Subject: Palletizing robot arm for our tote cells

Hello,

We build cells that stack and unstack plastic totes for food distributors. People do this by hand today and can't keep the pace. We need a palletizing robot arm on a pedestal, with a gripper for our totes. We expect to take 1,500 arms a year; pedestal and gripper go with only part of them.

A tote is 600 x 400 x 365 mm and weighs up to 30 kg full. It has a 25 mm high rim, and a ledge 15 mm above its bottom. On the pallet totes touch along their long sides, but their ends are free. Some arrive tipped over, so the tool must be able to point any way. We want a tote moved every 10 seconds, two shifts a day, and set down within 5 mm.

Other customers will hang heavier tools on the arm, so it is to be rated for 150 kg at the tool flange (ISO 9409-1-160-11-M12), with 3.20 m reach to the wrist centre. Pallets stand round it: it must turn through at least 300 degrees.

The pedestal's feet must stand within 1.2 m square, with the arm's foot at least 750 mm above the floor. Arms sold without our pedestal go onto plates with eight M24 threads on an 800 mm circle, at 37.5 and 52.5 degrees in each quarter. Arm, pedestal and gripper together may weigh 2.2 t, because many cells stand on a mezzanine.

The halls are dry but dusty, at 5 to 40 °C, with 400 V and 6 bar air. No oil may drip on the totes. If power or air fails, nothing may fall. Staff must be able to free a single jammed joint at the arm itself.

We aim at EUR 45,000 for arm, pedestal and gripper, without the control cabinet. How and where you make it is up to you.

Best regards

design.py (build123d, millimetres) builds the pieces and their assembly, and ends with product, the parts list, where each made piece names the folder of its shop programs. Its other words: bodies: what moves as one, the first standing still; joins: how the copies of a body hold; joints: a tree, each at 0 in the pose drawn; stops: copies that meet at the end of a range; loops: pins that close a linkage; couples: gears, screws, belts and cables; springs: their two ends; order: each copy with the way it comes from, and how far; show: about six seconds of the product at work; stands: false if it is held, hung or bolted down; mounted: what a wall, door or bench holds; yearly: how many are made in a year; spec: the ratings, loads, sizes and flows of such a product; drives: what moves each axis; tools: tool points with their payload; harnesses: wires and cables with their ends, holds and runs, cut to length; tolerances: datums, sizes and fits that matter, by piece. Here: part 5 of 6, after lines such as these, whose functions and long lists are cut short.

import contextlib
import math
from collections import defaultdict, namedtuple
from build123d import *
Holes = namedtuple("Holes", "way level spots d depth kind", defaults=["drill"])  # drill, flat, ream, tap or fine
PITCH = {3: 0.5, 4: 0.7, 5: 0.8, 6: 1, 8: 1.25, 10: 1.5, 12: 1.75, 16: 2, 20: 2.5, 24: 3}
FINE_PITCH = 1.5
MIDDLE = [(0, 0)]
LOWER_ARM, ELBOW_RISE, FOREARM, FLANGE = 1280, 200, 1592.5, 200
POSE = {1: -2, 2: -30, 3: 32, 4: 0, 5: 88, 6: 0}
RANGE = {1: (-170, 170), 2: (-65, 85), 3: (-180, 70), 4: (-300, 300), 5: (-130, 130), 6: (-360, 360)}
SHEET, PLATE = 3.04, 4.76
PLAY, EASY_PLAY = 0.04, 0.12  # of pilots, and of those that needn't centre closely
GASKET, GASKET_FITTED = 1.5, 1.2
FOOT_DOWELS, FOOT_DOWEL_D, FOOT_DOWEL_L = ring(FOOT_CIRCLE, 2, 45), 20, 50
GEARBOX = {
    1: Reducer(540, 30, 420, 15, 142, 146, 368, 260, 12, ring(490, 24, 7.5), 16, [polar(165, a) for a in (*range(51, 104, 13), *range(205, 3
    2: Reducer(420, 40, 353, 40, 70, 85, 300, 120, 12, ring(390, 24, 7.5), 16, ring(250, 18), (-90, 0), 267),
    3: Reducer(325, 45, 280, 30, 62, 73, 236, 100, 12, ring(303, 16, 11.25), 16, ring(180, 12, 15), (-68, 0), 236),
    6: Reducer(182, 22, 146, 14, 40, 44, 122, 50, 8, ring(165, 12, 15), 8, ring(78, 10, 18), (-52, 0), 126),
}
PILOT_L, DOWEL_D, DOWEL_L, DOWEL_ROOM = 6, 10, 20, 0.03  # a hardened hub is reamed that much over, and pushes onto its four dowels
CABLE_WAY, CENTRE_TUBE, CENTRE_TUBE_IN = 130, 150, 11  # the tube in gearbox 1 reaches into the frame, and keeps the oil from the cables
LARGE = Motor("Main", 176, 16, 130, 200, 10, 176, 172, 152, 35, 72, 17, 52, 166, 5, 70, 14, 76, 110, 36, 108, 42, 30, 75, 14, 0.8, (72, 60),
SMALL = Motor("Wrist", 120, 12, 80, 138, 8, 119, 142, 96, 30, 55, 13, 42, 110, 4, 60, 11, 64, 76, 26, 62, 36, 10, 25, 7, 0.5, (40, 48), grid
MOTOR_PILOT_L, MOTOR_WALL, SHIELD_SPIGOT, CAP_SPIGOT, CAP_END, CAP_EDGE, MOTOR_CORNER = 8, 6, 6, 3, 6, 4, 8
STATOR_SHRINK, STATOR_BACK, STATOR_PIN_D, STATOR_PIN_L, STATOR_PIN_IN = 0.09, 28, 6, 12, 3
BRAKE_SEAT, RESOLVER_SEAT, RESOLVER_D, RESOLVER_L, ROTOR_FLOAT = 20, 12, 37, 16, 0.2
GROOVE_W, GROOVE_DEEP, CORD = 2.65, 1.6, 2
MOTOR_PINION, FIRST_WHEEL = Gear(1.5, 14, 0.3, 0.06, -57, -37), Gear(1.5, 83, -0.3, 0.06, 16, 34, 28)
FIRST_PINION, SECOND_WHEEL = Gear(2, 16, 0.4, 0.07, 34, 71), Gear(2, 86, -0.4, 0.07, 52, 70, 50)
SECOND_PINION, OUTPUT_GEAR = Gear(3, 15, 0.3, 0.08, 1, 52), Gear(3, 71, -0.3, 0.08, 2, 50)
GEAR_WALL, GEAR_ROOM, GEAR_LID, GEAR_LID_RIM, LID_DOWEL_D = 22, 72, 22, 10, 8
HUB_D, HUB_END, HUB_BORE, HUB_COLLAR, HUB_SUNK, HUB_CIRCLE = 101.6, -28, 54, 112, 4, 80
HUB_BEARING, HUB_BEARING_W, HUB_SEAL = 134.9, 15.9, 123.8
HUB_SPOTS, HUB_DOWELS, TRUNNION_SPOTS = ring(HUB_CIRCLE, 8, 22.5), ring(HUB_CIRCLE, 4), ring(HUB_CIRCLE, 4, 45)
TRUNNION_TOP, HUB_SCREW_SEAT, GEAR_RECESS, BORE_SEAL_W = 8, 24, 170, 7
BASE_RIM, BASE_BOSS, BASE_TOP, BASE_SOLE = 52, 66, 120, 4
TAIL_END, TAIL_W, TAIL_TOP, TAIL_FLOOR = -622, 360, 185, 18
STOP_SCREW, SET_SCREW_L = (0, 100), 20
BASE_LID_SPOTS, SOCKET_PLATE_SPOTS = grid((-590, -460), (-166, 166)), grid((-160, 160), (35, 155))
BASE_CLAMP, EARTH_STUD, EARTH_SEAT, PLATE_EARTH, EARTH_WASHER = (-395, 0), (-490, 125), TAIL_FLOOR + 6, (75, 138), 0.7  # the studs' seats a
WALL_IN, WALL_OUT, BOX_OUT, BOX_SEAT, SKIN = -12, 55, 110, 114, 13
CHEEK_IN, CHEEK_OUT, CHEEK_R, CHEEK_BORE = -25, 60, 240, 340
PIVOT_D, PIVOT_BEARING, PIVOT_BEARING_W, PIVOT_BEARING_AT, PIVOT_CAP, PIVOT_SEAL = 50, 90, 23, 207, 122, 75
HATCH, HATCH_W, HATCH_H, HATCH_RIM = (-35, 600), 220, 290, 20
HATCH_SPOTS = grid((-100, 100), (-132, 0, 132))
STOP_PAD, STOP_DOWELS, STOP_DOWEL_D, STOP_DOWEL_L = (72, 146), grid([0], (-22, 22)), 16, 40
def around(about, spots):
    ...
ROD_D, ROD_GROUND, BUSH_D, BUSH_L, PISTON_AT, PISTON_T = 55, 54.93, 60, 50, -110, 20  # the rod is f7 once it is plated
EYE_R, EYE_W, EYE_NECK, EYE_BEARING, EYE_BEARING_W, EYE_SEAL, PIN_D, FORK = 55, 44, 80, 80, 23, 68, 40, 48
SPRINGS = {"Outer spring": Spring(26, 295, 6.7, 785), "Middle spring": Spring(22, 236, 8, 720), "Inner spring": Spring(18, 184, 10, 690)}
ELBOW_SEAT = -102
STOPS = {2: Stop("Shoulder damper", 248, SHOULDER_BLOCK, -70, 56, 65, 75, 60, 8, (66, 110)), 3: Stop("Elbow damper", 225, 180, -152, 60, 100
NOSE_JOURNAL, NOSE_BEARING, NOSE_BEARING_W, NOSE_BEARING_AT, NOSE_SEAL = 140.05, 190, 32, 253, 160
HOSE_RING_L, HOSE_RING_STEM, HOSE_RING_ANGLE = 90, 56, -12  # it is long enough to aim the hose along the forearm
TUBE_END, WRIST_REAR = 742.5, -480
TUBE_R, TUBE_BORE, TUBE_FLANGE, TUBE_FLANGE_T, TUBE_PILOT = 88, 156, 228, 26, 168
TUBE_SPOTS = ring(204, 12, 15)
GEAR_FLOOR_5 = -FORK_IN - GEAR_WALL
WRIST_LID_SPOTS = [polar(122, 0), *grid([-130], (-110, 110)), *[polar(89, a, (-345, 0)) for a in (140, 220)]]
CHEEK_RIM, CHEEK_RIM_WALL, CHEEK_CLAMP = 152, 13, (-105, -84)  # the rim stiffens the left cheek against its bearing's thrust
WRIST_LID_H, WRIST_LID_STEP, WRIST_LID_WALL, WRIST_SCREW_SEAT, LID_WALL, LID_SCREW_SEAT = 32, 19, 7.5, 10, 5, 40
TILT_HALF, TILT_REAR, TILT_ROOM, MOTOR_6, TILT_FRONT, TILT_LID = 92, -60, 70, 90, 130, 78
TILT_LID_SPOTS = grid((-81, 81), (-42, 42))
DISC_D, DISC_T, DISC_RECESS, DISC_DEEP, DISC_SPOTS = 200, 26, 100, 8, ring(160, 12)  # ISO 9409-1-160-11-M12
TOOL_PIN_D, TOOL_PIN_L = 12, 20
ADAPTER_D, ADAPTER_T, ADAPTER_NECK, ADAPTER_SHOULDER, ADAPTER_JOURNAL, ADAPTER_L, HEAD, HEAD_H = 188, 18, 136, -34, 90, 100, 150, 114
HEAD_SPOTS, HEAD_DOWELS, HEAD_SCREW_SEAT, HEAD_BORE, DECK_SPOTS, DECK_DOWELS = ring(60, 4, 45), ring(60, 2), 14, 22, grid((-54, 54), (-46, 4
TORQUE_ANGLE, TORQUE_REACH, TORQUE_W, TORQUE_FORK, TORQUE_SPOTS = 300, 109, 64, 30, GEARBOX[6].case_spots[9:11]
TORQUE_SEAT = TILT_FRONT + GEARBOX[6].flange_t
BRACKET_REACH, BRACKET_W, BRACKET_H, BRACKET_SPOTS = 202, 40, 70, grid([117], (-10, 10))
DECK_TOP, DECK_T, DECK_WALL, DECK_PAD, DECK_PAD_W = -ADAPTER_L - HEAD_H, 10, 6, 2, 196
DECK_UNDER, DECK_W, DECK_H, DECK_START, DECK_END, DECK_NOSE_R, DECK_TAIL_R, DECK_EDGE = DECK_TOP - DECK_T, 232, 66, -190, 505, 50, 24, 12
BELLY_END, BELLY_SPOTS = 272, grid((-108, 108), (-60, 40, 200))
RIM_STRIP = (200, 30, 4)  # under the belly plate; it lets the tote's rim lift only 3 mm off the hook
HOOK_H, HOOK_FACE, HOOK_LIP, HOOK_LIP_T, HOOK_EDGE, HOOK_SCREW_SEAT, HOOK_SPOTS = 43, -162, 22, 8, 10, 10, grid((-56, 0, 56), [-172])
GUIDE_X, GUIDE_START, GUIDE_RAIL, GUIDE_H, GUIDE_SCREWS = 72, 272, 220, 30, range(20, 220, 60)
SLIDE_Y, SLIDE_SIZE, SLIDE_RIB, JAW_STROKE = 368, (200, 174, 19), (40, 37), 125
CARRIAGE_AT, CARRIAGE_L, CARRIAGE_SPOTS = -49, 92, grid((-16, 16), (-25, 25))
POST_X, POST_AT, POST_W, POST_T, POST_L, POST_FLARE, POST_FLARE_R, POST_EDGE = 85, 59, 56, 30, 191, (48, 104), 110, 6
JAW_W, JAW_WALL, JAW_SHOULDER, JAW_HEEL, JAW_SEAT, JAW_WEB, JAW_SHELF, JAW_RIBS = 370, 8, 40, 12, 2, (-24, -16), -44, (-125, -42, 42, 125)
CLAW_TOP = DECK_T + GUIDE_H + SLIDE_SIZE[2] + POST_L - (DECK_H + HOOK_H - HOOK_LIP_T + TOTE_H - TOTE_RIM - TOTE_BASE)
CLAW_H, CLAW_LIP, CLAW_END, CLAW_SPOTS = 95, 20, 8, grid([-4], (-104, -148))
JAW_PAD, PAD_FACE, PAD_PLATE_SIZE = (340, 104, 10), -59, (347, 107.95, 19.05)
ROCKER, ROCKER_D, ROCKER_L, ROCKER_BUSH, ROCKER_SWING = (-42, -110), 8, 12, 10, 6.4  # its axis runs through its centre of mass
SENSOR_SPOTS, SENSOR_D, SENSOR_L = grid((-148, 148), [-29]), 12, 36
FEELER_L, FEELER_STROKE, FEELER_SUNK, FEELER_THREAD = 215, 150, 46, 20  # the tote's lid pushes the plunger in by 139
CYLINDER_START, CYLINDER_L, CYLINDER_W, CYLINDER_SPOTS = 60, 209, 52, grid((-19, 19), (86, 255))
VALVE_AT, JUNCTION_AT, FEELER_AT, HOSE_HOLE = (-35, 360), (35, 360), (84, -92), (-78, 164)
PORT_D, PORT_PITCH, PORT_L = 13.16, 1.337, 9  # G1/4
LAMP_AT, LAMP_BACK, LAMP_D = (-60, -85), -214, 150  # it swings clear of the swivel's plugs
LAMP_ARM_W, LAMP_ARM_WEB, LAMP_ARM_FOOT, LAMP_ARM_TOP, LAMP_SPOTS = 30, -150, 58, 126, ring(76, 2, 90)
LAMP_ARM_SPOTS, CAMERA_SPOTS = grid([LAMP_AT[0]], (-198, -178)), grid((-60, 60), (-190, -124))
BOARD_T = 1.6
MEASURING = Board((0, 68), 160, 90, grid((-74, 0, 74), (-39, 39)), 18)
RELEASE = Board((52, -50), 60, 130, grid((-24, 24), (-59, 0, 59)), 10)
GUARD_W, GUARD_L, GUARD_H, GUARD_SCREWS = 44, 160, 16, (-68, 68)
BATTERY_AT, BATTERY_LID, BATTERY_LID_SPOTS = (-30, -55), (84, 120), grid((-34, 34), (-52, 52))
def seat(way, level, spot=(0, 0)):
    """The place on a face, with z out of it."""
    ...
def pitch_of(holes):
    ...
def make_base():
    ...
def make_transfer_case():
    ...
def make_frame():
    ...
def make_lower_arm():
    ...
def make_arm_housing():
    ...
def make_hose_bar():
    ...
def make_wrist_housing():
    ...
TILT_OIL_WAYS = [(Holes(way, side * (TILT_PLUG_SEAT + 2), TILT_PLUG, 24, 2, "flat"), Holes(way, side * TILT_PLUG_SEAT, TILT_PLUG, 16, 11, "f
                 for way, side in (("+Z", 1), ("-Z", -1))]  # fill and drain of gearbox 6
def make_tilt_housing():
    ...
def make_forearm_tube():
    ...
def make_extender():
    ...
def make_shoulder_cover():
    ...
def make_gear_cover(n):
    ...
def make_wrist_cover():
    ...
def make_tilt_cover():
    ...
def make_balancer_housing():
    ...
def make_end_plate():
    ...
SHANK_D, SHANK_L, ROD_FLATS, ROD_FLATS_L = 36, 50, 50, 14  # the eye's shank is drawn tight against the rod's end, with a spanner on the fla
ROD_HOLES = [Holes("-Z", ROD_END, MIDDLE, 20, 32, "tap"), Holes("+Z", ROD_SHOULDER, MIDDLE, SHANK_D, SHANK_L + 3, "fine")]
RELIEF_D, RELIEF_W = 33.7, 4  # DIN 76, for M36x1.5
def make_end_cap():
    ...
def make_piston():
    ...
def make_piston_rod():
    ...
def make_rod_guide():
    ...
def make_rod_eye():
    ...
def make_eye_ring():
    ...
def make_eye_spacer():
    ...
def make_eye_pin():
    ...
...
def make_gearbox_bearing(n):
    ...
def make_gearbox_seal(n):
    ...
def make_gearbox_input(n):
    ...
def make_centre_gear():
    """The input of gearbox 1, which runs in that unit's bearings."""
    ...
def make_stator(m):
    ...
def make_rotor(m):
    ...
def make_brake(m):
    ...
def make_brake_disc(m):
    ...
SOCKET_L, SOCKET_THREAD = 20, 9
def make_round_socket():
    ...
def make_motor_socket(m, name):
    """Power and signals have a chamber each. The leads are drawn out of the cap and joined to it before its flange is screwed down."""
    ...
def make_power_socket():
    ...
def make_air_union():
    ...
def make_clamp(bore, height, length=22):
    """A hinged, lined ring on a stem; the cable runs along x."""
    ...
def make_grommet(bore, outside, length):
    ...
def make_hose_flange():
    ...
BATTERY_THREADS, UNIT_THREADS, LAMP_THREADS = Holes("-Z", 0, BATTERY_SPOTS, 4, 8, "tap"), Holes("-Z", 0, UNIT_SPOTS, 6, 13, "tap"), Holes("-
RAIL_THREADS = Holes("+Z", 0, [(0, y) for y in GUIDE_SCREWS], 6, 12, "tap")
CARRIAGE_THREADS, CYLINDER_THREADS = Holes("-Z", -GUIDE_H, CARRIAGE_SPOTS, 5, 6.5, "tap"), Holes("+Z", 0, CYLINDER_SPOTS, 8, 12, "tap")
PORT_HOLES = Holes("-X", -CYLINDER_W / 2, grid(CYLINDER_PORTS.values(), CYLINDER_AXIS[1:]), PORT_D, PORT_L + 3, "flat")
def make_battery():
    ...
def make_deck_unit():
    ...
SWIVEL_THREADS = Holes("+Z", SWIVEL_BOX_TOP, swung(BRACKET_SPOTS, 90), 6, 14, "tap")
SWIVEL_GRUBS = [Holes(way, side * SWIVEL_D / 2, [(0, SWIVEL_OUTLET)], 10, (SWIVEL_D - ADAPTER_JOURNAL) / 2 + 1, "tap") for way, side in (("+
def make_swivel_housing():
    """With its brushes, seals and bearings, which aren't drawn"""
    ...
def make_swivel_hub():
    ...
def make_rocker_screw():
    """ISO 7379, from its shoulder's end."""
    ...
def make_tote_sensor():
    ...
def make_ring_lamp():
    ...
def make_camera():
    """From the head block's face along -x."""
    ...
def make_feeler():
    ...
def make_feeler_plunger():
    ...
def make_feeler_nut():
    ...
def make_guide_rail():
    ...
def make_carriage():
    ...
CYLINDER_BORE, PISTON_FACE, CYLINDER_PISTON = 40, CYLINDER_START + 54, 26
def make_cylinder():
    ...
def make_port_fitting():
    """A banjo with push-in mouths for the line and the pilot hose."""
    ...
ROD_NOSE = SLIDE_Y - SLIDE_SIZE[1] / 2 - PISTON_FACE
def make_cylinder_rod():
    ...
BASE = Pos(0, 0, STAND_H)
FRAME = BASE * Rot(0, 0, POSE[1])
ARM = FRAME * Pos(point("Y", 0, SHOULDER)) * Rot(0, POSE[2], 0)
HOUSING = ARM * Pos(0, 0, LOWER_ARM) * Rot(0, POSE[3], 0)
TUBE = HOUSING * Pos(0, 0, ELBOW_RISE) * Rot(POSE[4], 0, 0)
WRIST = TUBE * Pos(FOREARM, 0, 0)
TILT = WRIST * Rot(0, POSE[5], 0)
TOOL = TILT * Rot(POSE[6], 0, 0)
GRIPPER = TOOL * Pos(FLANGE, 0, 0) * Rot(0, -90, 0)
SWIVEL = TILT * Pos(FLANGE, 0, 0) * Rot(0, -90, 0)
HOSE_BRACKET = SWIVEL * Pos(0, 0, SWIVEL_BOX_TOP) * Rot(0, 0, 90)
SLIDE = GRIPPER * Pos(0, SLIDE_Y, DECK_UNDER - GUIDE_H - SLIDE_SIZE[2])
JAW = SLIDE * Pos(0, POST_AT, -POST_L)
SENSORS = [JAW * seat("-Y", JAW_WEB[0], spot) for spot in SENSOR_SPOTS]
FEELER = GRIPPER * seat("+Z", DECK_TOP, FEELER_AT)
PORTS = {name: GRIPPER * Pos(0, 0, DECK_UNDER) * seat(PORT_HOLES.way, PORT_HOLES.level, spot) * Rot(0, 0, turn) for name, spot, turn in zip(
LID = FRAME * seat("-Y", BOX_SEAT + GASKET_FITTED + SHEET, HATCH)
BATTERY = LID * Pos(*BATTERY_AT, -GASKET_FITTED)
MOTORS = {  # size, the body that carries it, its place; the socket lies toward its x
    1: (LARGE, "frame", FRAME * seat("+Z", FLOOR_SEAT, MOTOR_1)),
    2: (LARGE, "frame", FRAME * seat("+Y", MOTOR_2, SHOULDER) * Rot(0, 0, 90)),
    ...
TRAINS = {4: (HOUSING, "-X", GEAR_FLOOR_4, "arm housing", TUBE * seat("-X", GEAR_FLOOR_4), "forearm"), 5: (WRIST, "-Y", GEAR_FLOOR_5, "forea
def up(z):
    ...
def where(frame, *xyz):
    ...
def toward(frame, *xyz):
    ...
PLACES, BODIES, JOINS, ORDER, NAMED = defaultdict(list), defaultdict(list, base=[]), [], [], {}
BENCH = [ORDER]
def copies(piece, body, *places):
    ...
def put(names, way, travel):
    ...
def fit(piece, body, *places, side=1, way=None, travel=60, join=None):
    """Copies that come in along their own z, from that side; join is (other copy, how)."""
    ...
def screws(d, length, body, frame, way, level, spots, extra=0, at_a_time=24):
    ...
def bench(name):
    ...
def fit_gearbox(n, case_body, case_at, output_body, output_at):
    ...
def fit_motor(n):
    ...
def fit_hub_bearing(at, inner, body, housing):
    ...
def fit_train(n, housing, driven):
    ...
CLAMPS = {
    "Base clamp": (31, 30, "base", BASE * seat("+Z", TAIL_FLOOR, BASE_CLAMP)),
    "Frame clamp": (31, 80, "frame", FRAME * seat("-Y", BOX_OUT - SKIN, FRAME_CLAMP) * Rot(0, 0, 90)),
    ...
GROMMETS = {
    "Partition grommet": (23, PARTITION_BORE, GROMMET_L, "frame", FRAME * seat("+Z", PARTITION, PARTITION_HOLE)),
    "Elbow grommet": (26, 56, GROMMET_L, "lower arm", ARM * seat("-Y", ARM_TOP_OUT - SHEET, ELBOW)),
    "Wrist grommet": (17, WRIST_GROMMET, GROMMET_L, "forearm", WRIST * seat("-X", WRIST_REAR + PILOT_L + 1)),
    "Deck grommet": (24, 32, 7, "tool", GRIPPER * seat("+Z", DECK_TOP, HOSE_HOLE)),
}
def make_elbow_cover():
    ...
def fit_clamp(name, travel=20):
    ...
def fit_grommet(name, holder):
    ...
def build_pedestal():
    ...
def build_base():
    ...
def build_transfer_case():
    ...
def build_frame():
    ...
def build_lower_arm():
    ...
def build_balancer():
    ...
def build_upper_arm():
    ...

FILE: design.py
def build_wrist():
    with bench("tilt"):
        fit("Tilt housing", "tilt", TILT)
        fit_gearbox(6, "tilt", TILT * seat("+X", TILT_FRONT), "tool", TOOL * seat("+X", TILT_FRONT))
        fit("Torque arm", "tilt", TILT * seat("+X", TORQUE_SEAT) * Rot(0, 0, TORQUE_ANGLE))
        screws(8, 40, "tilt", TILT, "+X", TORQUE_SEAT + PLATE, TORQUE_SPOTS)
        fit("Diamond pin", "tool", TOOL * seat("+X", FLANGE - DISC_T - DOWEL_L / 2, GEARBOX[6].dowel), join=("Gearbox 6 carrier-1", "press"))
        fit("Tool disc", "tool", TOOL * seat("+X", FLANGE - DISC_T))
        screws(8, 25, "tool", TOOL, "+X", FLANGE - DISC_T + DISC_SCREW_SEAT, GEARBOX[6].out_spots)
        for _, plug, _ in TILT_OIL_WAYS:
            fit("Oil plug", "tilt", TILT * seat(plug.way, plug.level, plug.spots[0]), travel=20)
    left = TILT * seat("+Y", -GEAR_FLOOR_5)
    with bench("wrist"):
        fit("Wrist housing", "forearm", WRIST)
        fit_grommet("Wrist grommet", "Wrist housing-1")
        for at in (TRAINS[5][4], left):
            fit_hub_bearing(at, "tilt", "forearm", "Wrist housing-1")
        put(["@tilt"], toward(WRIST, 1, 0, 0), 260)
        fit("Trunnion", "tilt", left)
        screws(10, 50, "tilt", left, "+Z", TRUNNION_TOP, TRUNNION_SPOTS)
        fit("Trunnion seal", "tilt", left, travel=60, join=("Trunnion-1", "press"))  # keeps the grease in that bearing
        fit_train(5, "Wrist housing-1", "Tilt housing-1")
        fit_clamp("Cheek clamp")
    put(["@wrist"], toward(WRIST, 1, 0, 0), 60)
    screws(12, 50, "forearm", WRIST, "-X", WRIST_REAR - TUBE_FLANGE_T, TUBE_SPOTS, at_a_time=3)

def build_gripper():
    with bench("adapter"):
        adapter = fit("Tool adapter", "tool", GRIPPER)
        fit("Tool diamond pin", "tool", GRIPPER * seat("+Z", -TOOL_PIN_L / 2, ADAPTER_HOLES[1].spots[0]), join=(adapter, "press"))
    put(["@adapter"], toward(GRIPPER, 0, 0, -1), 60)
    screws(12, 35, "tool", GRIPPER, "-Z", -ADAPTER_T, ADAPTER_HOLES[0].spots)
    put(copies("Swivel housing", "tilt", SWIVEL) + copies("Swivel hub", "tool", GRIPPER), toward(GRIPPER, 0, 0, -1), 120)
    for grub in SWIVEL_GRUBS:
        fit("Set screw", "tool", GRIPPER * seat(grub.way, 0, grub.spots[0]) * up((ADAPTER_JOURNAL - EASY_PLAY) / 2 + SET_SCREW_L), travel=30)
    fit("Hose bracket", "tilt", HOSE_BRACKET, way=toward(SWIVEL, 0, 1, 0))
    screws(6, 16, "tilt", HOSE_BRACKET, "+Z", PLATE, BRACKET_SPOTS)
    under, rim = GRIPPER * up(DECK_UNDER), GRIPPER * up(DECK_TOP - DECK_H)
    with bench("pad"):
        fit("Pad plate", "pad", JAW * seat("+Y", PAD_PLATE_FACE, (0, ROCKER[1])))
        fit("Jaw pad", "pad", JAW * seat("-Y", PAD_PLATE_FACE, (0, ROCKER[1])) * Rot(0, 0, 90), join=("Pad plate-1", "glue"))
    with bench("jaw"):
        fit("Jaw", "jaw", JAW)
        for way, side in JAW_SIDES:
            fit("Rocker bush", "jaw", JAW * seat(way, side * (JAW_W / 2 - JAW_CHEEK), ROCKER), travel=20, join=("Jaw-1", "press"))
        fit("Tote sensor", "jaw", *SENSORS, travel=70)
    with bench("slide"):
        fit("Slide", "jaw", SLIDE)
        fit("Jaw post", "jaw", *[JAW * Pos(x, 0) for x in (-POST_X, POST_X)], side=-1)
        screws(10, 35, "jaw", SLIDE, "+Z", SLIDE_SIZE[2], POST_SCREWS)
    with bench("cylinder"):
        put(copies("Cylinder", "tool", under) + copies("Cylinder rod", "jaw", under * seat("+Y", PISTON_FACE, CYLINDER_AXIS)), toward(under), 60)
        for piece, at in PORTS.items():
            fit(piece, "tool", at, travel=PORT_L + 5)
    with bench("gripper"):
        fit("Deck", "tool", GRIPPER * up(DECK_TOP))
        for x in (-GUIDE_X, GUIDE_X):
            put(copies("Guide rail", "tool", under * Pos(x, GUIDE_START)) + copies("Carriage", "jaw", under * Pos(x, SLIDE_Y + CARRIAGE_AT)), toward(under, 0, 0, -1), 120)
        screws(6, 20, "tool", GRIPPER, "+Z", DECK_TOP, RAIL_SPOTS)
        put(["@cylinder"], toward(under, 0, 0, -1), 120)
        screws(8, 20, "tool", GRIPPER, "+Z", DECK_TOP, CYLINDER_SPOTS)
        for piece, spot in (("Valve", VALVE_AT), ("Junction box", JUNCTION_AT)):
            fit(piece, "tool", GRIPPER * seat("+Z", DECK_TOP, spot))
            screws(6, 20, "tool", under, "-Z", 0, around(spot, UNIT_SPOTS))
        put(["@slide"], toward(under, 0, 1, 0), 220)
        screws(5, 25, "jaw", SLIDE, "-Z", 0, SLIDE_SCREWS)
        put(["@jaw"], toward(under, 0, 0, -1), 40)
        screws(10, 30, "jaw", JAW, "-Z", JAW_SCREW_SEAT, JAW_SCREWS)
        fit("Claw", "jaw", JAW * Pos(CLAW_W / 2, 0, CLAW_TOP - PLATE) * Rot(0, 180, 0), way=toward(JAW, 0, 0, -1), travel=CLAW_H + 5)
        for way, side in JAW_SIDES:
            screws(6, 16, "jaw", JAW, way, side * CLAW_W / 2, CLAW_SPOTS)
        put(["@pad"], toward(JAW, 0, -1, 0), 60)
        for way, side in JAW_SIDES:
            fit("Rocker screw", "pad", JAW * seat(way, side * PAD_PLATE_SIZE[0] / 2, ROCKER), travel=35)
        put(copies("Feeler", "tool", FEELER) + copies("Feeler plunger", "plunger", FEELER), toward(FEELER), 230)
        fit("Feeler nut", "tool", under * seat("-Z", 0, FEELER_AT), travel=230)
        fit_grommet("Deck grommet", "Deck-1")
    head = GRIPPER * up(DECK_TOP)
    with bench("head"):
        fit("Head block", "tool", head)
        for holes in (holes for holes in HEAD_HOLES if holes.kind == "ream"):
            for piece, spot in zip(("Dowel", "Diamond pin"), holes.spots):
                fit(piece, "tool", head * seat(holes.way, holes.level, spot) * up(-holes.depth), join=("Head block-1", "press"))
    put(["@head"], toward(under, 0, 0, -1), 60)
    screws(12, 120, "tool", head, "-Z", HEAD_SCREW_SEAT, HEAD_SPOTS, HEAD_SCREW_SEAT)
    put(["@gripper"], toward(under, 0, 0, -1), 160)
    screws(12, 30, "tool", under, "-Z", 0, DECK_SPOTS)
    with bench("belly"):
        fit("Belly plate", "tool", rim * up(-SHEET))
        fit("Rim strip", "tool", rim * up(-SHEET - RIM_STRIP[2]), side=-1, join=("Belly plate-1", "glue"))
    put(["@belly"], toward(rim, 0, 0, -1), FEELER_L - DECK_H + 5)
    screws(5, 10, "tool", rim, "-Z", -SHEET, BELLY_SPOTS)
    fit("Fixed hook", "tool", rim * up(-HOOK_H), side=-1)
    screws(8, 50, "tool", rim, "-Z", HOOK_SCREW_SEAT - HOOK_H, HOOK_SPOTS, HOOK_SCREW_SEAT)
    fit("Camera", "tool", GRIPPER * Pos(-HEAD / 2, 0), way=toward(GRIPPER, -1, 0, 0))
    screws(6, 20, "tool", GRIPPER, "-X", -HEAD / 2 - 8, CAMERA_SPOTS, 80)
    with bench("lamp"):
        fit("Lamp arm", "tool", GRIPPER * Location(Plane((LAMP_AT[0], LAMP_BACK, LAMP_ARM_WEB - PLATE), x_dir=(0, 1, 0), z_dir=(0, 0, -1))))
        fit("Ring lamp", "tool", GRIPPER * seat("-Y", LAMP_BACK, LAMP_AT))
        screws(6, 16, "tool", GRIPPER, "+Y", LAMP_BACK + PLATE, around(LAMP_AT, LAMP_SPOTS))
    put(["@lamp"], toward(GRIPPER, 0, -1, 0), 60)
    screws(6, 16, "tool", GRIPPER, "-Y", -HEAD / 2 - PLATE, LAMP_ARM_SPOTS)
    fit_clamp("Tool clamp")


def close_covers():
    for n in (5, 6):  # plugged before they slide home
        fit_motor(n)
    BENCH[-1].append({"put": copies("Partition grommet", *GROMMETS["Partition grommet"][3:]), "path": [[0, 0, 30], [round(120 * v, 3) for v in toward(FRAME, 0, 1, 0)]]})
    JOINS.append(["Partition grommet-1", "Frame-1", "press"])
    with bench("hatch"):
        fit("Hatch", "frame", LID)
        for piece, standoff, board in (("Measuring board", "Standoff", MEASURING), ("Brake release board", "Short standoff", RELEASE)):
            at = LID * Pos(*board.at)
            fit(standoff, "frame", *[at * Pos(*spot) for spot in board.spots], side=-1, travel=board.standoff + 12, join=("Hatch-1", "press"))
            fit(piece, "frame", at * up(board.standoff))
            screws(3, 8, "frame", at, "+Z", board.standoff + BOARD_T, board.spots)
        guard, lid = LID * seat("-Z", -GASKET_FITTED, GUARD_AT), LID * seat("-Z", -GASKET_FITTED, BATTERY_AT)
        fit("Hatch washer", "frame", LID * seat("-Z", 0, HATCH_SCREW))
        screws(6, 12, "frame", LID, "-Z", -1.6, [HATCH_SCREW])
        fit("Button membrane", "frame", guard * up(-GASKET_FITTED))
        fit("Battery gasket", "frame", lid * up(-GASKET_FITTED))
        fit("Button guard", "frame", guard)
        screws(3, 20, "frame", guard, "+Z", GUARD_H, GUARD_SPOTS)
        fit("Battery lid", "frame", lid)
        screws(3, 8, "frame", lid, "+Z", SHEET, BATTERY_LID_SPOTS)
        fit("Battery", "frame", BATTERY)
        screws(4, 8, "frame", lid, "+Z", SHEET, BATTERY_SPOTS)
    fit("Hatch gasket", "frame", FRAME * seat("+Y", BOX_SEAT, HATCH))
    BENCH[-1].append({"put": ["@hatch"], "path": [[round(50 * v, 3) for v in toward(FRAME, 0, 1, 0)], [0, 0, 550]]})
    screws(6, 12, "frame", LID, "-Z", 0, HATCH_SPOTS)
    fit("Base cover", "base", BASE * up(TAIL_TOP), travel=20)
    screws(6, 16, "base", BASE, "+Z", TAIL_TOP + SHEET, BASE_LID_SPOTS)
    rear, cheek = TILT * seat("-X", TILT_REAR), WRIST * seat("+Y", CHEEK_RIM)
    fit("Tilt cover", "tilt", rear, travel=90)
    screws(6, LID_SCREW_SEAT + 10, "tilt", rear, "+Z", LID_SCREW_SEAT, TILT_LID_SPOTS, 40)
    past_bracket = [[round(length * v, 3) for v in toward(WRIST, *way)] for length, way in ((10, (0, 1, 0)), (15, (0, 0, 1)), (80, (0, 1, 0)))]
    BENCH[-1].append({"put": copies("Wrist cover", "forearm", cheek), "path": past_bracket})
    screws(6, WRIST_SCREW_SEAT + 10, "forearm", cheek, "+Z", WRIST_SCREW_SEAT, WRIST_LID_SPOTS, 40)
    fit_clamp("Wrist hose holder")


build_pedestal()
build_base()
build_transfer_case()
build_frame()
build_lower_arm()
build_balancer()
build_upper_arm()
build_wrist()
for number in (1, 2, 3, 4):
    fit_motor(number)
build_gripper()
close_covers()

# name: bore, outside, width, kind, grams
BEARINGS = {
    "6207": (35, 72, 17, "ball bearing", 290), "6006": (30, 55, 13, "ball bearing", 120), "4210": (50, 90, 23, "double-row ball bearing", 580), "22208": (40, 80, 23, "spherical roller bearing", 530),
    "22210": (PIVOT_D, PIVOT_BEARING, PIVOT_BEARING_W, "spherical roller bearing", 610),
    "32005": (25, 47, 15, "tapered roller bearing", 110), "32928": (140, 190, 32, "tapered roller bearing", 2550), "LL420549": (HUB_D, HUB_BEARING + 0.04, HUB_BEARING_W, "tapered roller bearing", 590),
}


def placed(name, piece):
    return [at * piece for at in PLACES[name]]


if __name__ == "__main__":
    assembly = Compound(children=[
        *placed("Foot plate", make_foot_plate()),  # Foot plate
        *placed("Leg", make_leg()),  # Leg
        *placed("Gusset", make_gusset()),  # Gusset
        *placed("Rail", make_rail()),  # Rail
        *placed("Low rail", make_low_rail()),  # Low rail
        *placed("Top pad", make_top_pad()),  # Top pad
        *placed("Anchor", make_anchor()),  # Anchor
        *placed("Foot dowel", make_dowel(FOOT_DOWEL_D, FOOT_DOWEL_L)),  # Foot dowel
        *placed("Foot diamond pin", make_diamond_pin(*DIAMOND_PINS["Foot diamond pin"])),  # Foot diamond pin
        *placed("Base", make_base()),  # Base
        *placed("Foot washer", make_ring(25, 44, 4, 0)),  # Foot washer
        *placed("Foot bolt", make_foot_bolt()),  # Foot bolt
        *placed("Base clamp", make_clamp(*CLAMPS["Base clamp"][:2])),  # Base clamp
        *placed("Screw M6x12", make_screw(6, 12)),  # Screw M6x12
        *placed("Socket plate", make_socket_plate()),  # Socket plate
        *placed("Earth washer", make_ring(6.4, 11, EARTH_WASHER, 0)),  # Earth washer
        *placed("Screw M6x16", make_screw(6, 16)),  # Screw M6x16
        *placed("Power socket", make_power_socket()),  # Power socket
        *placed("Signal socket", make_round_socket()),  # Signal socket
        *placed("Network socket", make_round_socket()),  # Network socket
        *placed("Tool socket", make_round_socket()),  # Tool socket
        *placed("Air union", make_air_union()),  # Air union
        *placed("Screw M4x10", make_screw(4, 10)),  # Screw M4x10
        *placed("Gearbox 1 case", make_gearbox_case(1)),  # Gearbox 1 case
        *placed("Gearbox 1 carrier", make_gearbox_carrier(1)),  # Gearbox 1 carrier
        *placed("Gearbox 1 seal", make_gearbox_seal(1)),  # Gearbox 1 seal
        *placed("Gearbox 1 input gear", make_centre_gear()),  # Gearbox 1 input gear
        *placed("Gearbox 1 O-ring", make_o_ring(CENTRE_TUBE)),  # Gearbox 1 O-ring
        *placed("Gearbox 1 pilot O-ring", make_o_ring(GEARBOX[1].pilot)),  # Gearbox 1 pilot O-ring
        *placed("Gearbox 1 main bearing", make_gearbox_bearing(1)),  # Gearbox 1 main bearing
        *placed("Screw M12x55", make_screw(12, 55)),  # Screw M12x55
        *placed("Oil plug", make_oil_plug()),  # Oil plug
        *placed("Stop pin", make_stop_pin()),  # Stop pin
        *placed("Set screw", make_set_screw()),  # Set screw
        *placed("Dowel", make_dowel(DOWEL_D, DOWEL_L)),  # Dowel
        *placed("Transfer case", make_transfer_case()),  # Transfer case
        *placed("Idler", make_idler()),  # Idler
        *placed("Idler pin", make_idler_pin()),  # Idler pin
        *placed("Drive pinion", make_drive_pinion()),  # Drive pinion
        *placed("Frame", make_frame()),  # Frame
        *placed("Screw M8x60", make_screw(8, 60)),  # Screw M8x60
        *placed("Stop dowel", make_dowel(STOP_DOWEL_D, STOP_DOWEL_L)),  # Stop dowel
        *placed("Stop block", make_stop_block()),  # Stop block
        *placed("Screw M12x70", make_screw(12, 70)),  # Screw M12x70
        *placed("Screw M16x140", make_screw(16, 140)),  # Screw M16x140
        *placed("Frame clamp", make_clamp(*CLAMPS["Frame clamp"][:2])),  # Frame clamp
        *placed("Floor clamp", make_clamp(*CLAMPS["Floor clamp"][:2])),  # Floor clamp
        *placed("Gearbox 2 case", make_gearbox_case(2)),  # Gearbox 2 case
        *placed("Gearbox 2 carrier", make_gearbox_carrier(2)),  # Gearbox 2 carrier
        *placed("Gearbox 2 seal", make_gearbox_seal(2)),  # Gearbox 2 seal
        *placed("Gearbox 2 O-ring", make_o_ring(GEARBOX[2].body)),  # Gearbox 2 O-ring
        *placed("Gearbox 2 main bearing", make_gearbox_bearing(2)),  # Gearbox 2 main bearing
        *placed("Shoulder cover", make_shoulder_cover()),  # Shoulder cover
        *placed("Shoulder O-ring", make_o_ring(CHEEK_BORE)),  # Shoulder O-ring
        *placed("Screw M10x35", make_screw(10, 35)),  # Screw M10x35
        *placed("Lower arm", make_lower_arm()),  # Lower arm
        *placed("Shoulder damper", make_damper(2)),  # Shoulder damper
        *placed("Elbow damper", make_damper(3)),  # Elbow damper
        *placed("Screw M16x50", make_screw(16, 50)),  # Screw M16x50
        *placed("Arm clamp", make_clamp(*CLAMPS["Arm clamp"][:2])),  # Arm clamp
        *placed("Hose flange", make_hose_flange()),  # Hose flange
        *placed("Screw M5x16", make_screw(5, 16)),  # Screw M5x16
        *placed("Piston rod", make_piston_rod()),  # Piston rod
        *placed("Piston", make_piston()),  # Piston
        *placed("Screw M20x60", make_screw(20, 60)),  # Screw M20x60
        *placed("Rod eye", make_rod_eye()),  # Rod eye
        *placed("Bearing 22208 inner", make_bearing_ring(*BEARINGS["22208"][:3], inner=True)),  # Bearing 22208 inner
        *placed("Bearing 22208 outer", make_bearing_ring(*BEARINGS["22208"][:3], inner=False)),  # Bearing 22208 outer
        *placed("Eye ring", make_eye_ring()),  # Eye ring
        *placed("Grease nipple", make_grease_nipple()),  # Grease nipple
        *placed("Eye seal", make_lip_seal(50, EYE_SEAL, 8)),  # Eye seal
        *placed("Eye spacer", make_eye_spacer()),  # Eye spacer
        *placed("Balancer housing", make_balancer_housing()),  # Balancer housing
        *placed("Rod guide", make_rod_guide()),  # Rod guide
        *placed("Screw M8x25", make_screw(8, 25)),  # Screw M8x25
        *placed("Rod bush", make_ring(ROD_D + 0.06, BUSH_D + 0.04, BUSH_L)),  # Rod bush
        *placed("Outer spring", make_spring("Outer spring")),  # Outer spring
        *placed("Middle spring", make_spring("Middle spring")),  # Middle spring
        *placed("Inner spring", make_spring("Inner spring")),  # Inner spring
        *placed("End plate", make_end_plate()),  # End plate
        *placed("Screw M10x30", make_screw(10, 30)),  # Screw M10x30
        *placed("Eye pin", make_eye_pin()),  # Eye pin
        *placed("Screw M16x70", make_screw(16, 70)),  # Screw M16x70
        *placed("Pivot seal", make_lip_seal(60, PIVOT_SEAL, 8)),  # Pivot seal
        *placed("Pivot spacer", make_pivot_spacer()),  # Pivot spacer
        *placed("Bearing 4210 inner", make_bearing_ring(*BEARINGS["4210"][:3], inner=True)),  # Bearing 4210 inner
        *placed("Bearing 4210 outer", make_bearing_ring(*BEARINGS["4210"][:3], inner=False)),  # Bearing 4210 outer
        *placed("Bearing 22210 inner", make_bearing_ring(*BEARINGS["22210"][:3], inner=True)),  # Bearing 22210 inner
        *placed("Bearing 22210 outer", make_bearing_ring(*BEARINGS["22210"][:3], inner=False)),  # Bearing 22210 outer
        *placed("Pivot shaft", make_pivot_shaft()),  # Pivot shaft
        *placed("Pivot cap", make_pivot_cap()),  # Pivot cap
        *placed("Screw M6x20", make_screw(6, 20)),  # Screw M6x20
        *placed("End cap", make_end_cap()),  # End cap
        *placed("Forearm tube", make_forearm_tube()),  # Forearm tube
        *placed("Nose seal", make_lip_seal(NOSE_SEAL, NOSE_BEARING, 13)),  # Nose seal
        *placed("Bearing 32928 inner", make_bearing_ring(*BEARINGS["32928"][:3], inner=True)),  # Bearing 32928 inner
        *placed("Bearing 32928 outer", make_bearing_ring(*BEARINGS["32928"][:3], inner=False)),  # Bearing 32928 outer
        *placed("Arm housing", make_arm_housing()),  # Arm housing
        *placed("Gearbox 3 case", make_gearbox_case(3)),  # Gearbox 3 case
        *placed("Gearbox 3 carrier", make_gearbox_carrier(3)),  # Gearbox 3 carrier
        *placed("Gearbox 3 seal", make_gearbox_seal(3)),  # Gearbox 3 seal
        *placed("Gearbox 3 O-ring", make_o_ring(GEARBOX[3].body)),  # Gearbox 3 O-ring
        *placed("Gearbox 3 main bearing", make_gearbox_bearing(3)),  # Gearbox 3 main bearing
        *placed("Hub seal", make_lip_seal(HUB_D, HUB_SEAL, 6.35)),  # Hub seal
        *placed("Bearing LL420549 inner", make_bearing_ring(*BEARINGS["LL420549"][:3], inner=True)),  # Bearing LL420549 inner
        *placed("Bearing LL420549 outer", make_bearing_ring(*BEARINGS["LL420549"][:3], inner=False)),  # Bearing LL420549 outer
        *placed("Hub shim", make_hub_shim()),  # Hub shim
        *placed("Bearing 32005 inner", make_tapered_ring(*BEARINGS["32005"][:3], inner=True)),  # Bearing 32005 inner
        *placed("Bearing 32005 outer", make_tapered_ring(*BEARINGS["32005"][:3], inner=False)),  # Bearing 32005 outer
        *placed("Output gear", make_output_gear()),  # Output gear
        *placed("Screw M10x70", make_screw(10, 70)),  # Screw M10x70
        *placed("First pinion shaft", make_pinion_shaft(FIRST_PINION, FIRST_WHEEL)),  # First pinion shaft
        *placed("Key", make_key()),  # Key
        *placed("First wheel", make_first_wheel()),  # First wheel
        *placed("Second pinion shaft", make_pinion_shaft(SECOND_PINION, SECOND_WHEEL)),  # Second pinion shaft
        *placed("Second wheel", make_second_wheel()),  # Second wheel
        *placed("Shaft shim", make_shaft_shim()),  # Shaft shim
        *placed("Cover dowel", make_dowel(LID_DOWEL_D, DOWEL_L)),  # Cover dowel
        *placed("Cover diamond pin", make_diamond_pin(*DIAMOND_PINS["Cover diamond pin"])),  # Cover diamond pin
        *placed("Diamond pin", make_diamond_pin(*DIAMOND_PINS["Diamond pin"])),  # Diamond pin
        *placed("Gear cover 4", make_gear_cover(4)),  # Gear cover 4
        *placed("Cable tube", make_cable_tube()),  # Cable tube
        *placed("Tube O-ring", make_o_ring(HUB_BORE)),  # Tube O-ring
        *placed("Tube seal", make_lip_seal(CABLE_TUBE_D, HUB_BORE, BORE_SEAL_W)),  # Tube seal
        *placed("Elbow cover", make_elbow_cover()),  # Elbow cover
        *placed("Elbow grommet", make_grommet(*GROMMETS["Elbow grommet"][:3])),  # Elbow grommet
        *placed("Extender", make_extender()),  # Extender
        *placed("Screw M5x10", make_screw(5, 10)),  # Screw M5x10
        *placed("Screw M12x50", make_screw(12, 50)),  # Screw M12x50
        *placed("Housing clamp", make_clamp(*CLAMPS["Housing clamp"][:2])),  # Housing clamp
        *placed("Rear clamp", make_clamp(*CLAMPS["Rear clamp"][:2])),  # Rear clamp
        *placed("Forearm hose ring", make_clamp(*CLAMPS["Forearm hose ring"][:2], HOSE_RING_L)),  # Forearm hose ring
        *placed("Tilt housing", make_tilt_housing()),  # Tilt housing
        *placed("Gearbox 6 case", make_gearbox_case(6)),  # Gearbox 6 case
        *placed("Gearbox 6 carrier", make_gearbox_carrier(6)),  # Gearbox 6 carrier
        *placed("Gearbox 6 seal", make_gearbox_seal(6)),  # Gearbox 6 seal
        *placed("Gearbox 6 O-ring", make_o_ring(GEARBOX[6].body)),  # Gearbox 6 O-ring
        *placed("Gearbox 6 main bearing", make_gearbox_bearing(6)),  # Gearbox 6 main bearing
        *placed("Screw M8x35", make_screw(8, 35)),  # Screw M8x35
        *placed("Screw M8x40", make_screw(8, 40)),  # Screw M8x40
        *placed("Tool disc", make_tool_disc()),  # Tool disc
        *placed("Wrist housing", make_wrist_housing()),  # Wrist housing
        *placed("Wrist grommet", make_grommet(*GROMMETS["Wrist grommet"][:3])),  # Wrist grommet
        *placed("Trunnion", make_trunnion()),  # Trunnion
        *placed("Trunnion seal", make_v_ring()),  # Trunnion seal
        *placed("Cheek clamp", make_clamp(*CLAMPS["Cheek clamp"][:2])),  # Cheek clamp
        *placed("Screw M10x50", make_screw(10, 50)),  # Screw M10x50
        *placed("Sealing cap", make_sealing_cap()),  # Sealing cap
        *placed("Gear cover 5", make_gear_cover(5)),  # Gear cover 5
        *placed("Wrist motor shaft", make_motor_shaft(SMALL)),  # Wrist motor shaft
        *placed("Wrist rotor", make_rotor(SMALL)),  # Wrist rotor
        *placed("Bearing 6006 inner", make_bearing_ring(*BEARINGS["6006"][:3], inner=True)),  # Bearing 6006 inner
        *placed("Bearing 6006 outer", make_bearing_ring(*BEARINGS["6006"][:3], inner=False)),  # Bearing 6006 outer
        *placed("Wrist motor housing", make_motor_housing(SMALL)),  # Wrist motor housing
        *placed("Wrist stator", make_stator(SMALL)),  # Wrist stator
        *placed("Stator pin", make_dowel(STATOR_PIN_D, STATOR_PIN_L)),  # Stator pin
        *placed("Wrist motor seal", make_lip_seal(SMALL.journal, SMALL.seal, 7)),  # Wrist motor seal
        *placed("Wrist motor shield", make_motor_shield(SMALL)),  # Wrist motor shield
        *placed("Wrist brake", make_brake(SMALL)),  # Wrist brake
        *placed("Wrist brake disc", make_brake_disc(SMALL)),  # Wrist brake disc
        *placed("Screw M4x35", make_screw(4, 35)),  # Screw M4x35
        *placed("Resolver stator", make_ring(23, RESOLVER_D - 0.06, RESOLVER_L)),  # Resolver stator
        *placed("Resolver rotor", make_ring(RESOLVER_SEAT, 22.4, RESOLVER_L - 1)),  # Resolver rotor
        *placed("Wrist motor cap", make_motor_cap(SMALL)),  # Wrist motor cap
        *placed("Wrist cap gasket", make_cap_gasket(SMALL)),  # Wrist cap gasket
        *placed("Screw M4x60", make_screw(4, 60)),  # Screw M4x60
        *placed("Angle socket", make_motor_socket(SMALL, "Angle socket")),  # Angle socket
        *placed("Sealed socket", make_motor_socket(SMALL, "Sealed socket")),  # Sealed socket
        *placed("Wrist motor O-ring", make_o_ring(SMALL.pilot)),  # Wrist motor O-ring
        *placed("Screw M8x30", make_screw(8, 30)),  # Screw M8x30
        *placed("Main motor shaft", make_motor_shaft(LARGE)),  # Main motor shaft
        *placed("Main rotor", make_rotor(LARGE)),  # Main rotor
        *placed("Bearing 6207 inner", make_bearing_ring(*BEARINGS["6207"][:3], inner=True)),  # Bearing 6207 inner
        *placed("Bearing 6207 outer", make_bearing_ring(*BEARINGS["6207"][:3], inner=False)),  # Bearing 6207 outer
        *placed("Main motor housing", make_motor_housing(LARGE)),  # Main motor housing
        *placed("Main stator", make_stator(LARGE)),  # Main stator
        *placed("Main motor seal", make_lip_seal(LARGE.journal, LARGE.seal, 7)),  # Main motor seal
        *placed("Main motor shield", make_motor_shield(LARGE)),  # Main motor shield
        *placed("Main brake", make_brake(LARGE)),  # Main brake
        *placed("Main brake disc", make_brake_disc(LARGE)),  # Main brake disc
        *placed("Screw M4x45", make_screw(4, 45)),  # Screw M4x45
        *placed("Main motor cap", make_motor_cap(LARGE)),  # Main motor cap
        *placed("Main cap gasket", make_cap_gasket(LARGE)),  # Main cap gasket
        *placed("Screw M5x70", make_screw(5, 70)),  # Screw M5x70
        *placed("Motor socket", make_motor_socket(LARGE, "Motor socket")),  # Motor socket
        *placed("Main motor O-ring", make_o_ring(LARGE.pilot)),  # Main motor O-ring
        *placed("Screw M10x40", make_screw(10, 40)),  # Screw M10x40
        *placed("Gearbox 2 input gear", make_gearbox_input(2)),  # Gearbox 2 input gear
        *placed("Gearbox 3 input gear", make_gearbox_input(3)),  # Gearbox 3 input gear
        *placed("Tool diamond pin", make_diamond_pin(*DIAMOND_PINS["Tool diamond pin"])),  # Tool diamond pin
        *placed("Tool adapter", make_tool_adapter()),  # Tool adapter
        *placed("Screw M12x35", make_screw(12, 35)),  # Screw M12x35
        *placed("Jaw", make_jaw()),  # Jaw
        *placed("Claw", make_claw()),  # Claw
        *placed("Pad plate", make_pad_plate()),  # Pad plate
        *placed("Rocker bush", make_ring(ROCKER_D, ROCKER_BUSH + 0.05, JAW_CHEEK, 0.3)),  # Rocker bush
        *placed("Rocker screw", make_rocker_screw()),  # Rocker screw
        *placed("Tote sensor", make_tote_sensor()),  # Tote sensor
        *placed("Belly plate", make_belly_plate()),  # Belly plate
        *placed("Rim strip", make_rim_strip()),  # Rim strip
        *placed("Swivel housing", make_swivel_housing()),  # Swivel housing
        *placed("Swivel hub", make_swivel_hub()),  # Swivel hub
        *placed("Torque arm", make_torque_arm()),  # Torque arm
        *placed("Hose bracket", make_hose_bracket()),  # Hose bracket
        *placed("Hose bar", make_hose_bar()),  # Hose bar
        *placed("Slide", make_slide()),  # Slide
        *placed("Jaw post", make_jaw_post()),  # Jaw post
        *placed("Deck", make_deck()),  # Deck
        *placed("Fixed hook", make_fixed_hook()),  # Fixed hook
        *placed("Screw M8x20", make_screw(8, 20)),  # Screw M8x20
        *placed("Screw M8x50", make_screw(8, 50)),  # Screw M8x50
        *placed("Guide rail", make_guide_rail()),  # Guide rail
        *placed("Carriage", make_carriage()),  # Carriage
        *placed("Cylinder", make_cylinder()),  # Cylinder
        *placed("Cylinder rod", make_cylinder_rod()),  # Cylinder rod

        *placed("Check valve", make_port_fitting()),  # Check valve
        *placed("Port tee", make_port_fitting()),  # Port tee
        *placed("Valve", make_deck_unit()),  # Valve
        *placed("Junction box", make_deck_unit()),  # Junction box
        *placed("Screw M5x25", make_screw(5, 25)),  # Screw M5x25
        *placed("Screw M12x30", make_screw(12, 30)),  # Screw M12x30
        *placed("Jaw pad", make_jaw_pad()),  # Jaw pad
        *placed("Feeler", make_feeler()),  # Feeler
        *placed("Feeler plunger", make_feeler_plunger()),  # Feeler plunger
        *placed("Feeler nut", make_feeler_nut()),  # Feeler nut
        *placed("Deck grommet", make_grommet(*GROMMETS["Deck grommet"][:3])),  # Deck grommet
        *placed("Head block", make_head_block()),  # Head block
        *placed("Screw M12x120", make_screw(12, 120)),  # Screw M12x120
        *placed("Camera", make_camera()),  # Camera
        *placed("Lamp arm", make_lamp_arm()),  # Lamp arm
        *placed("Ring lamp", make_ring_lamp()),  # Ring lamp
        *placed("Tool clamp", make_clamp(*CLAMPS["Tool clamp"][:2])),  # Tool clamp
        *placed("Gearbox 6 input gear", make_gearbox_input(6)),  # Gearbox 6 input gear
        *placed("Hatch", make_hatch()),  # Hatch
        *placed("Hatch washer", make_ring(6.4, 18, 1.6, 0)),  # Hatch washer
        *placed("Partition grommet", make_grommet(*GROMMETS["Partition grommet"][:3])),  # Partition grommet
        *placed("Hatch gasket", make_gasket("Hatch gasket")),  # Hatch gasket
        *placed("Battery gasket", make_gasket("Battery gasket")),  # Battery gasket
        *placed("Button membrane", make_gasket("Button membrane")),  # Button membrane
        *placed("Standoff", make_ring(3, 4.2, MEASURING.standoff, 0)),  # Standoff
        *placed("Short standoff", make_ring(3, 4.2, RELEASE.standoff, 0)),  # Short standoff
        *placed("Measuring board", make_board(MEASURING)),  # Measuring board
        *placed("Brake release board", make_board(RELEASE)),  # Brake release board
        *placed("Button guard", make_button_guard()),  # Button guard
        *placed("Screw M3x20", make_screw(3, 20)),  # Screw M3x20
        *placed("Battery lid", make_battery_lid()),  # Battery lid
        *placed("Screw M3x8", make_screw(3, 8)),  # Screw M3x8
        *placed("Battery", make_battery()),  # Battery
        *placed("Screw M4x8", make_screw(4, 8)),  # Screw M4x8
        *placed("Base cover", make_base_cover()),  # Base cover
        *placed("Tilt cover", make_tilt_cover()),  # Tilt cover
        *placed("Screw M6x50", make_screw(6, 50)),  # Screw M6x50
        *placed("Wrist cover", make_wrist_cover()),  # Wrist cover
        *placed("Wrist hose holder", make_clamp(*CLAMPS["Wrist hose holder"][:2])),  # Wrist hose holder
    ])

# ================================================================ product
WHITE, GREY = "#dcdfdd paint", "#b9bebd paint"
IRON, CAST_ALUMINIUM, GEAR_STEEL, ALLOY_STEEL, MILD_STEEL, ALUMINIUM = "ductile iron", "aluminium A356", "case-hardening steel 16MnCr5", "alloy steel 42CrMo4", "mild steel S235", "aluminium 6061-T6"
STRUCTURAL_STEEL = "structural steel S355"
MADE = [
    (MILD_STEEL, GREY, ["Leg", "Rail", "Low rail", "Foot plate", "Gusset", "Top pad", "Claw"]),
    (MILD_STEEL, "#26303c paint", ["Lamp arm", "Hose bracket"]),
    (CAST_ALUMINIUM, GREY, ["Deck", "Jaw"]),
    (ALUMINIUM, GREY, ["Fixed hook"]),
    ("aluminium 5052-H32", GREY, ["Belly plate", "Rim strip"]),
    (IRON, WHITE, ["Base", "Transfer case", "Frame", "Shoulder cover", "Lower arm", "Arm housing", "Forearm tube", "Extender", "Wrist housing", "Tilt housing", "Balancer housing", "Rod guide"]),
    (IRON, "cast iron", ["Piston"]),
    (IRON, "black paint", ["Rod eye"]),
    (CAST_ALUMINIUM, WHITE, ["Gear cover 4", "Gear cover 5", "Wrist cover", "Tilt cover", "Main motor housing", "Wrist motor housing", "Main motor cap", "Wrist motor cap"]),
    (ALUMINIUM, WHITE, ["Main motor shield", "Wrist motor shield", "End cap", "Pivot cap"]),
    (MILD_STEEL, WHITE, ["Base cover", "Socket plate", "Hatch", "Battery lid", "Elbow cover", "End plate", "Hose bar", "Torque arm"]),
    (ALLOY_STEEL, WHITE, ["Stop block"]),
    (STRUCTURAL_STEEL, WHITE, ["Stop pin"]),
    ("steel DC01", "steel", ["Hub shim", "Shaft shim"]),
    (ALLOY_STEEL, "blackened steel", ["Eye ring", "Eye spacer", "Eye pin", "Pivot shaft", "Pivot spacer", "Trunnion", "Tool disc", "Cable tube"]),
    (ALLOY_STEEL, "chrome", ["Piston rod"]),
    (ALLOY_STEEL, "steel", ["Main motor shaft", "Idler pin"]),
    (GEAR_STEEL, "steel", ["Wrist motor shaft", "First pinion shaft", "Second pinion shaft", "First wheel", "Second wheel", "Output gear", "Drive pinion", "Idler"]),
    ("spring steel", "blackened steel", list(SPRINGS)),
    ("acetal (POM)", "black plastic", ["Button guard"]),
    (ALUMINIUM, "aluminium", ["Tool adapter", "Slide", "Jaw post", "Pad plate"]),
    (ALUMINIUM, "#26303c paint", ["Head block"]),
    ("rubber NR", "#c9a593 rubber", ["Jaw pad"]),
    ("rubber NBR", "black rubber", [*GASKETS, "Main cap gasket", "Wrist cap gasket"]),
    ("FR4", "green plastic", ["Measuring board", "Brake release board"]),
]


def female(holes, pitch=None):
    return [{"male": False, "d": holes.d, "pitch": pitch or pitch_of(holes), "from": where(at), "to": where(at, 0, 0, -holes.depth)} for at in (seat(holes.way, holes.level, spot) for spot in holes.spots)]


def male(d, pitch, length, start=0):
    return [{"male": True, "d": d, "pitch": pitch, "from": [0, 0, start], "to": [0, 0, start - length]}]


def bought(name, material, finish, grams, threads=None):
    return {"bought": name, "material": material, "finish": finish, "grams": grams, **({"threads": threads} if threads else {})}


def lip_seal(size, grams):
    return bought(f"radial lip seal {size} FKM", "rubber FKM", "black rubber", grams)


SOCKET_MALE, PORT_MALE = male(20, FINE_PITCH, SOCKET_THREAD), male(PORT_D, PORT_PITCH, PORT_L)
SWIVEL_UNIT = "through-bore slip ring with rotary union, 90 bore: one air way 10 bar, four 24 V 5 A rings, Gigabit Ethernet"
AIR_CYLINDER = "side-tapped air cylinder 40 bore, 125 stroke, 10 bar, with 24 V piston sensor"
PIECES = {name: {"folder": name.lower().replace(" ", "_"), "material": material, "finish": finish} for material, finish, names in MADE for name in names}
PIECES["Piston rod"]["threads"] = female(ROD_HOLES[1])
PIECES["Rod eye"]["threads"] = [{"male": True, "d": SHANK_D, "pitch": FINE_PITCH, "from": [-EYE_NECK - SHANK_L, 0, 0], "to": [-EYE_NECK - RELIEF_W, 0, 0]}]
# The joints' screws are class 12.9. Threadlocker goes on those of balancer, stops, gears and gripper, on both rods' threads, and as a seal on those of
# motors 4 and 5; retaining compound fills the play of the second wheels' splines; flange sealant lies under the gear covers, the output gears,
# the motors' shields, the wrist's covers and the frame. None is listed as a join
PIECES.update({name: {"bought": f"ISO4762 {name[6:]}", "finish": "zinc steel"} for name in PLACES if name.startswith("Screw")})
PIECES.update({
    "Anchor": {**bought("chemical floor anchor M20 with nut and washer", "steel", "blackened steel", 300), "hosted": True},  # its host is the concrete floor
    "Foot bolt": {"bought": "ISO4017 M24x100", "finish": "blackened steel"},
    "Set screw": {"bought": f"ISO4026 M10x{SET_SCREW_L}", "finish": "blackened steel"},
    "Foot washer": {"bought": "ISO7089 M24"},
    "Hatch washer": bought("large washer ISO 7093 M6", "steel", "zinc steel", 3),
    "Earth washer": bought("serrated lock washer DIN 6798 A 6.4", "steel", "zinc steel", 0.4),
    "Dowel": {"bought": f"ISO2338 {DOWEL_D}x{DOWEL_L}"},
    "Cover dowel": {"bought": f"ISO2338 {LID_DOWEL_D}x{DOWEL_L}"},
    **{name: bought(f"diamond locating pin {d}x{length}, hardened", "steel", "steel", round(d * d * length / 200)) for name, (d, length) in DIAMOND_PINS.items()},
    "Foot dowel": {"bought": f"ISO2338 {FOOT_DOWEL_D}x{FOOT_DOWEL_L}"},
    "Stop dowel": {"bought": f"ISO2338 {STOP_DOWEL_D}x{STOP_DOWEL_L}"},
    "Stator pin": {"bought": f"ISO2338 {STATOR_PIN_D}x{STATOR_PIN_L}"},
    "Grease nipple": bought("grease nipple DIN 71412 A M6", "steel", "zinc steel", 3, male(6, PITCH[6], 5)),
    "Trunnion seal": bought("V-ring for a 112 shaft", "rubber NBR", "black rubber", 15),
    "Standoff": {"bought": f"STANDOFF M3x{MEASURING.standoff}"},
    "Short standoff": {"bought": f"STANDOFF M3x{RELEASE.standoff}"},
    "Key": bought("parallel key DIN 6885 A 8x7x14", "steel", "steel", 5),
    "Oil plug": bought("oil plug DIN 908 M16x1.5 with seal", "steel", "zinc steel", 22, male(16, FINE_PITCH, 10)),
    **{stop.name: bought(f"polyurethane block buffer {stop.length}x{stop.across}x{stop.thick}, 92 Shore A, on a steel plate", "TPU", "black rubber", grams) for stop, grams in zip(STOPS.values(), (540, 230))},
    "Sealing cap": bought("rubber-cased sealing cap 54x7", "rubber NBR", "black rubber", 25),
    "Rod bush": bought("wrapped bronze bush ISO 3547 55x60x50", "bronze", "bronze", 150),
    "Eye seal": lip_seal("50x68x8", 20), "Pivot seal": lip_seal("60x75x8", 20), "Hub seal": lip_seal("101.6x123.8x6.35", 40), "Nose seal": lip_seal("160x190x13", 150),
    "Main motor seal": lip_seal("35x52x7", 14), "Wrist motor seal": lip_seal("30x42x7", 9), "Tube seal": lip_seal("40x54x7", 13),
    "Resolver stator": bought("frameless resolver size 15, 2 V 10 kHz, ratio 0.5", "steel", "steel", 65),
    "Resolver rotor": bought("frameless resolver size 15, 2 V 10 kHz, ratio 0.5", "steel", "copper", 25),
    "Motor socket": bought("flanged twin motor socket with gasket, IP67: M40 power 630 V 70 A, M17 signal 12 poles", "zinc", "nickel", 190),
    "Sealed socket": bought("flanged twin angle socket with gasket, IP67, screened: M17 power 630 V 14 A, M17 signal 12 poles", "zinc", "nickel", 120),
    "Angle socket": bought("flanged twin angle socket: Mini-Fit power 600 V 9 A, Micro-Fit signal 12 poles", "PA6", "black plastic", 30),
    "Signal socket": bought("M23 signal socket, 6 poles", "brass", "nickel", 45, SOCKET_MALE),
    "Tool socket": bought("M23 signal socket, 8 poles", "brass", "nickel", 45, SOCKET_MALE),
    "Network socket": bought("M12 X-coded Ethernet bulkhead socket", "brass", "nickel", 40, SOCKET_MALE),
    "Power socket": bought("modular heavy-duty bulkhead socket, 32 poles, 690 V 40 A, with two leading PE contacts on its screen frame and one in each motor module", "aluminium", "grey paint", 420),
    "Hose flange": bought("split flange fitting for conduit 29", "PA6", "black plastic", 30),
    "Air union": bought("bulkhead push-in union for 8 mm hose, M20x1.5", "brass", "nickel", 45, SOCKET_MALE),
    "Battery": bought("lithium primary battery pack 3.6 V 7.2 Ah, fused, with lead", "ABS", "blue plastic", 90, female(BATTERY_THREADS)),
    "Guide rail": bought("linear guide size 20, rail 220 with long carriage", "steel", "steel", 450, female(RAIL_THREADS)),
    "Carriage": bought("linear guide size 20, rail 220 with long carriage", "steel", "steel", 330, female(CARRIAGE_THREADS)),
    "Cylinder": bought(AIR_CYLINDER, "aluminium", "aluminium", 1160, female(CYLINDER_THREADS) + female(PORT_HOLES, PORT_PITCH)),
    "Cylinder rod": bought(AIR_CYLINDER, "steel", "chrome", 450, male(14, FINE_PITCH, 21, ROD_NOSE + 21)),
    "Check valve": bought("pilot-operated check valve G1/4 for 6 mm hose, 10 bar, with manual release", "brass", "nickel", 70, PORT_MALE),
    "Port tee": bought("twin banjo fitting G1/4 for 6 mm hose, 10 bar", "brass", "nickel", 50, PORT_MALE),
    "Valve": bought("5/2 solenoid valve, bistable, 24 V 2 W, with pressure sensor", "aluminium", "black paint", 600, female(UNIT_THREADS)),
    "Junction box": bought("fieldbus I/O box 24 V with M12 and M8 sockets", "PA6", "#20262e plastic", 450, female(UNIT_THREADS)),
    "Feeler": bought("sprung plunger switch M16x1.5, 150 stroke, 24 V", "steel", "dark grey paint", 170, male(16, FINE_PITCH, FEELER_THREAD)),
    "Feeler plunger": bought("sprung plunger switch M16x1.5, 150 stroke, 24 V", "steel", "dark grey paint", 50),
    "Feeler nut": bought("thin nut ISO 8675 M16x1.5", "steel", "zinc steel", 18, female(Holes("+Z", 8, MIDDLE, 16, 8, "fine"))),
    "Swivel housing": bought(SWIVEL_UNIT, "aluminium", "aluminium", 900, female(SWIVEL_THREADS)),
    "Swivel hub": bought(SWIVEL_UNIT, "aluminium", "aluminium", 1100, [thread for grub in SWIVEL_GRUBS for thread in female(grub)]),
    "Rocker bush": bought("wrapped bronze bush ISO 3547 8x10x10", "bronze", "bronze", 2),
    "Rocker screw": bought("shoulder screw ISO 7379 8x12 M6", "steel", "blackened steel", 12, male(6, PITCH[6], 11)),
    "Tote sensor": bought("diffuse light sensor M12x1.5, 24 V, with M8 socket", "brass", "black plastic", 35, male(SENSOR_D, FINE_PITCH, SENSOR_L)),
    "Camera": bought("3D vision camera 24 V 12 W", "aluminium", "#2f5687 paint", 2600),
    "Ring lamp": bought("LED ring lamp 150, 24 V 10 W", "aluminium", "white plastic", 420, female(LAMP_THREADS)),
})
for kind, (bore, outside, width, text, grams) in BEARINGS.items():
    for part, share in (("inner", 0.35), ("outer", 0.65)):
        PIECES[f"Bearing {kind} {part}"] = bought(f"{text} {kind}, {bore}x{outside:g}x{width}", "steel", "steel", round(grams * share))
for m, (stator, rotor, brake) in ((LARGE, (8900, 6300, 2100)), (SMALL, (3000, 1280, 700))):
    motor, holding = f"frameless servo motor {m.stator}, 400 V, {m.rated} Nm, {m.peak} Nm peak, with double-insulated PTC", f"spring-applied brake 24 V, {round(m.rated * 1.3)} Nm"
    PIECES.update({f"{m.name} stator": bought(motor, "steel", "copper", stator), f"{m.name} rotor": bought(motor, "steel", "steel", rotor), f"{m.name} brake": bought(holding, "steel", "blackened steel", brake),
                   f"{m.name} brake disc": bought(holding, "steel", "steel", brake // 7), f"{m.name} motor O-ring": {"bought": f"ORING {m.pilot - 2 * GROOVE_DEEP:g}x{CORD}"}})
PIECES.update({name: {"bought": f"ORING {bore - 2 * GROOVE_DEEP:g}x{CORD}"} for name, bore in (("Tube O-ring", HUB_BORE), ("Shoulder O-ring", CHEEK_BORE))})
for n, grams in ((1, 92000), (2, 90000), (3, 56000), (6, 7500)):
    name = f"{'hollow ' * (n == 1)}cycloidal reducer {GEARBOX[n].flange}, {GEARBOX[n].ratio}:1"
    gear = 0.06 if n == 1 else 0.01
    PIECES.update({f"Gearbox {n} case": bought(name, "steel", WHITE, round(grams * 0.36), [thread for plug in RING_PLUGS for thread in female(plug)] * (n == 1)),
                   f"Gearbox {n} carrier": bought(name, "steel", "steel", round(grams * (0.558 - gear)), female(carrier_threads(GEARBOX[n]))),
                   f"Gearbox {n} main bearing": bought(name, "steel", "steel", round(grams * 0.04)),
                   f"Gearbox {n} seal": bought(name, "rubber FKM", "black rubber", round(grams * 0.002)),
                   f"Gearbox {n} input gear": bought(name, "steel", "steel", round(grams * gear)),
                   f"Gearbox {n} O-ring": bought(name, "rubber NBR", "black rubber", round(GEARBOX[n].body / 80))})
PIECES["Gearbox 1 pilot O-ring"] = dict(PIECES["Gearbox 1 O-ring"])
PIECES.update({name: bought(f"hinged cable {'guide' if 'ring' in name else 'clamp'} {bore} on a stem {height}, M8", "steel", "black plastic", 40 + height, male(8, 1.25, 11)) for name, (bore, height, *_) in CLAMPS.items()})
PIECES.update({name: bought(f"split cable grommet {bore} in {outside}", "rubber NBR", "black rubber", 15) for name, (bore, outside, *_) in GROMMETS.items()})

LINKS = ["base", "frame", "lower arm", "arm housing", "forearm", "tilt", "tool"]
AXES = {1: FRAME * up(BASE_TOP + 60), 2: ARM * seat("+Y", CHEEK_IN - 10), 3: HOUSING * seat("+Y", ELBOW_SEAT - 10), 4: TUBE * seat("+X", NOSE_BEARING_AT), 5: TILT * seat("+Y", 0), 6: TOOL * seat("+X", TILT_FRONT + 10)}


def hinge(name, on, moves, at, **more):
    return {"name": name, "type": "hinge", "on": on, "moves": moves, "at": where(at), "axis": toward(at), **more}


# The ranges are the bare robot's. The controller bars the corners in which gripper, pedestal or floor are in the way
JOINTS = [hinge(f"axis {n}", LINKS[n - 1], LINKS[n], at, range=[end - POSE[n] for end in RANGE[n]]) for n, at in AXES.items()]
JOINTS += [hinge(f"motor {n}", body, f"rotor {n}", at * up(MOTOR_WALL)) for n, (_, body, at) in MOTORS.items()]
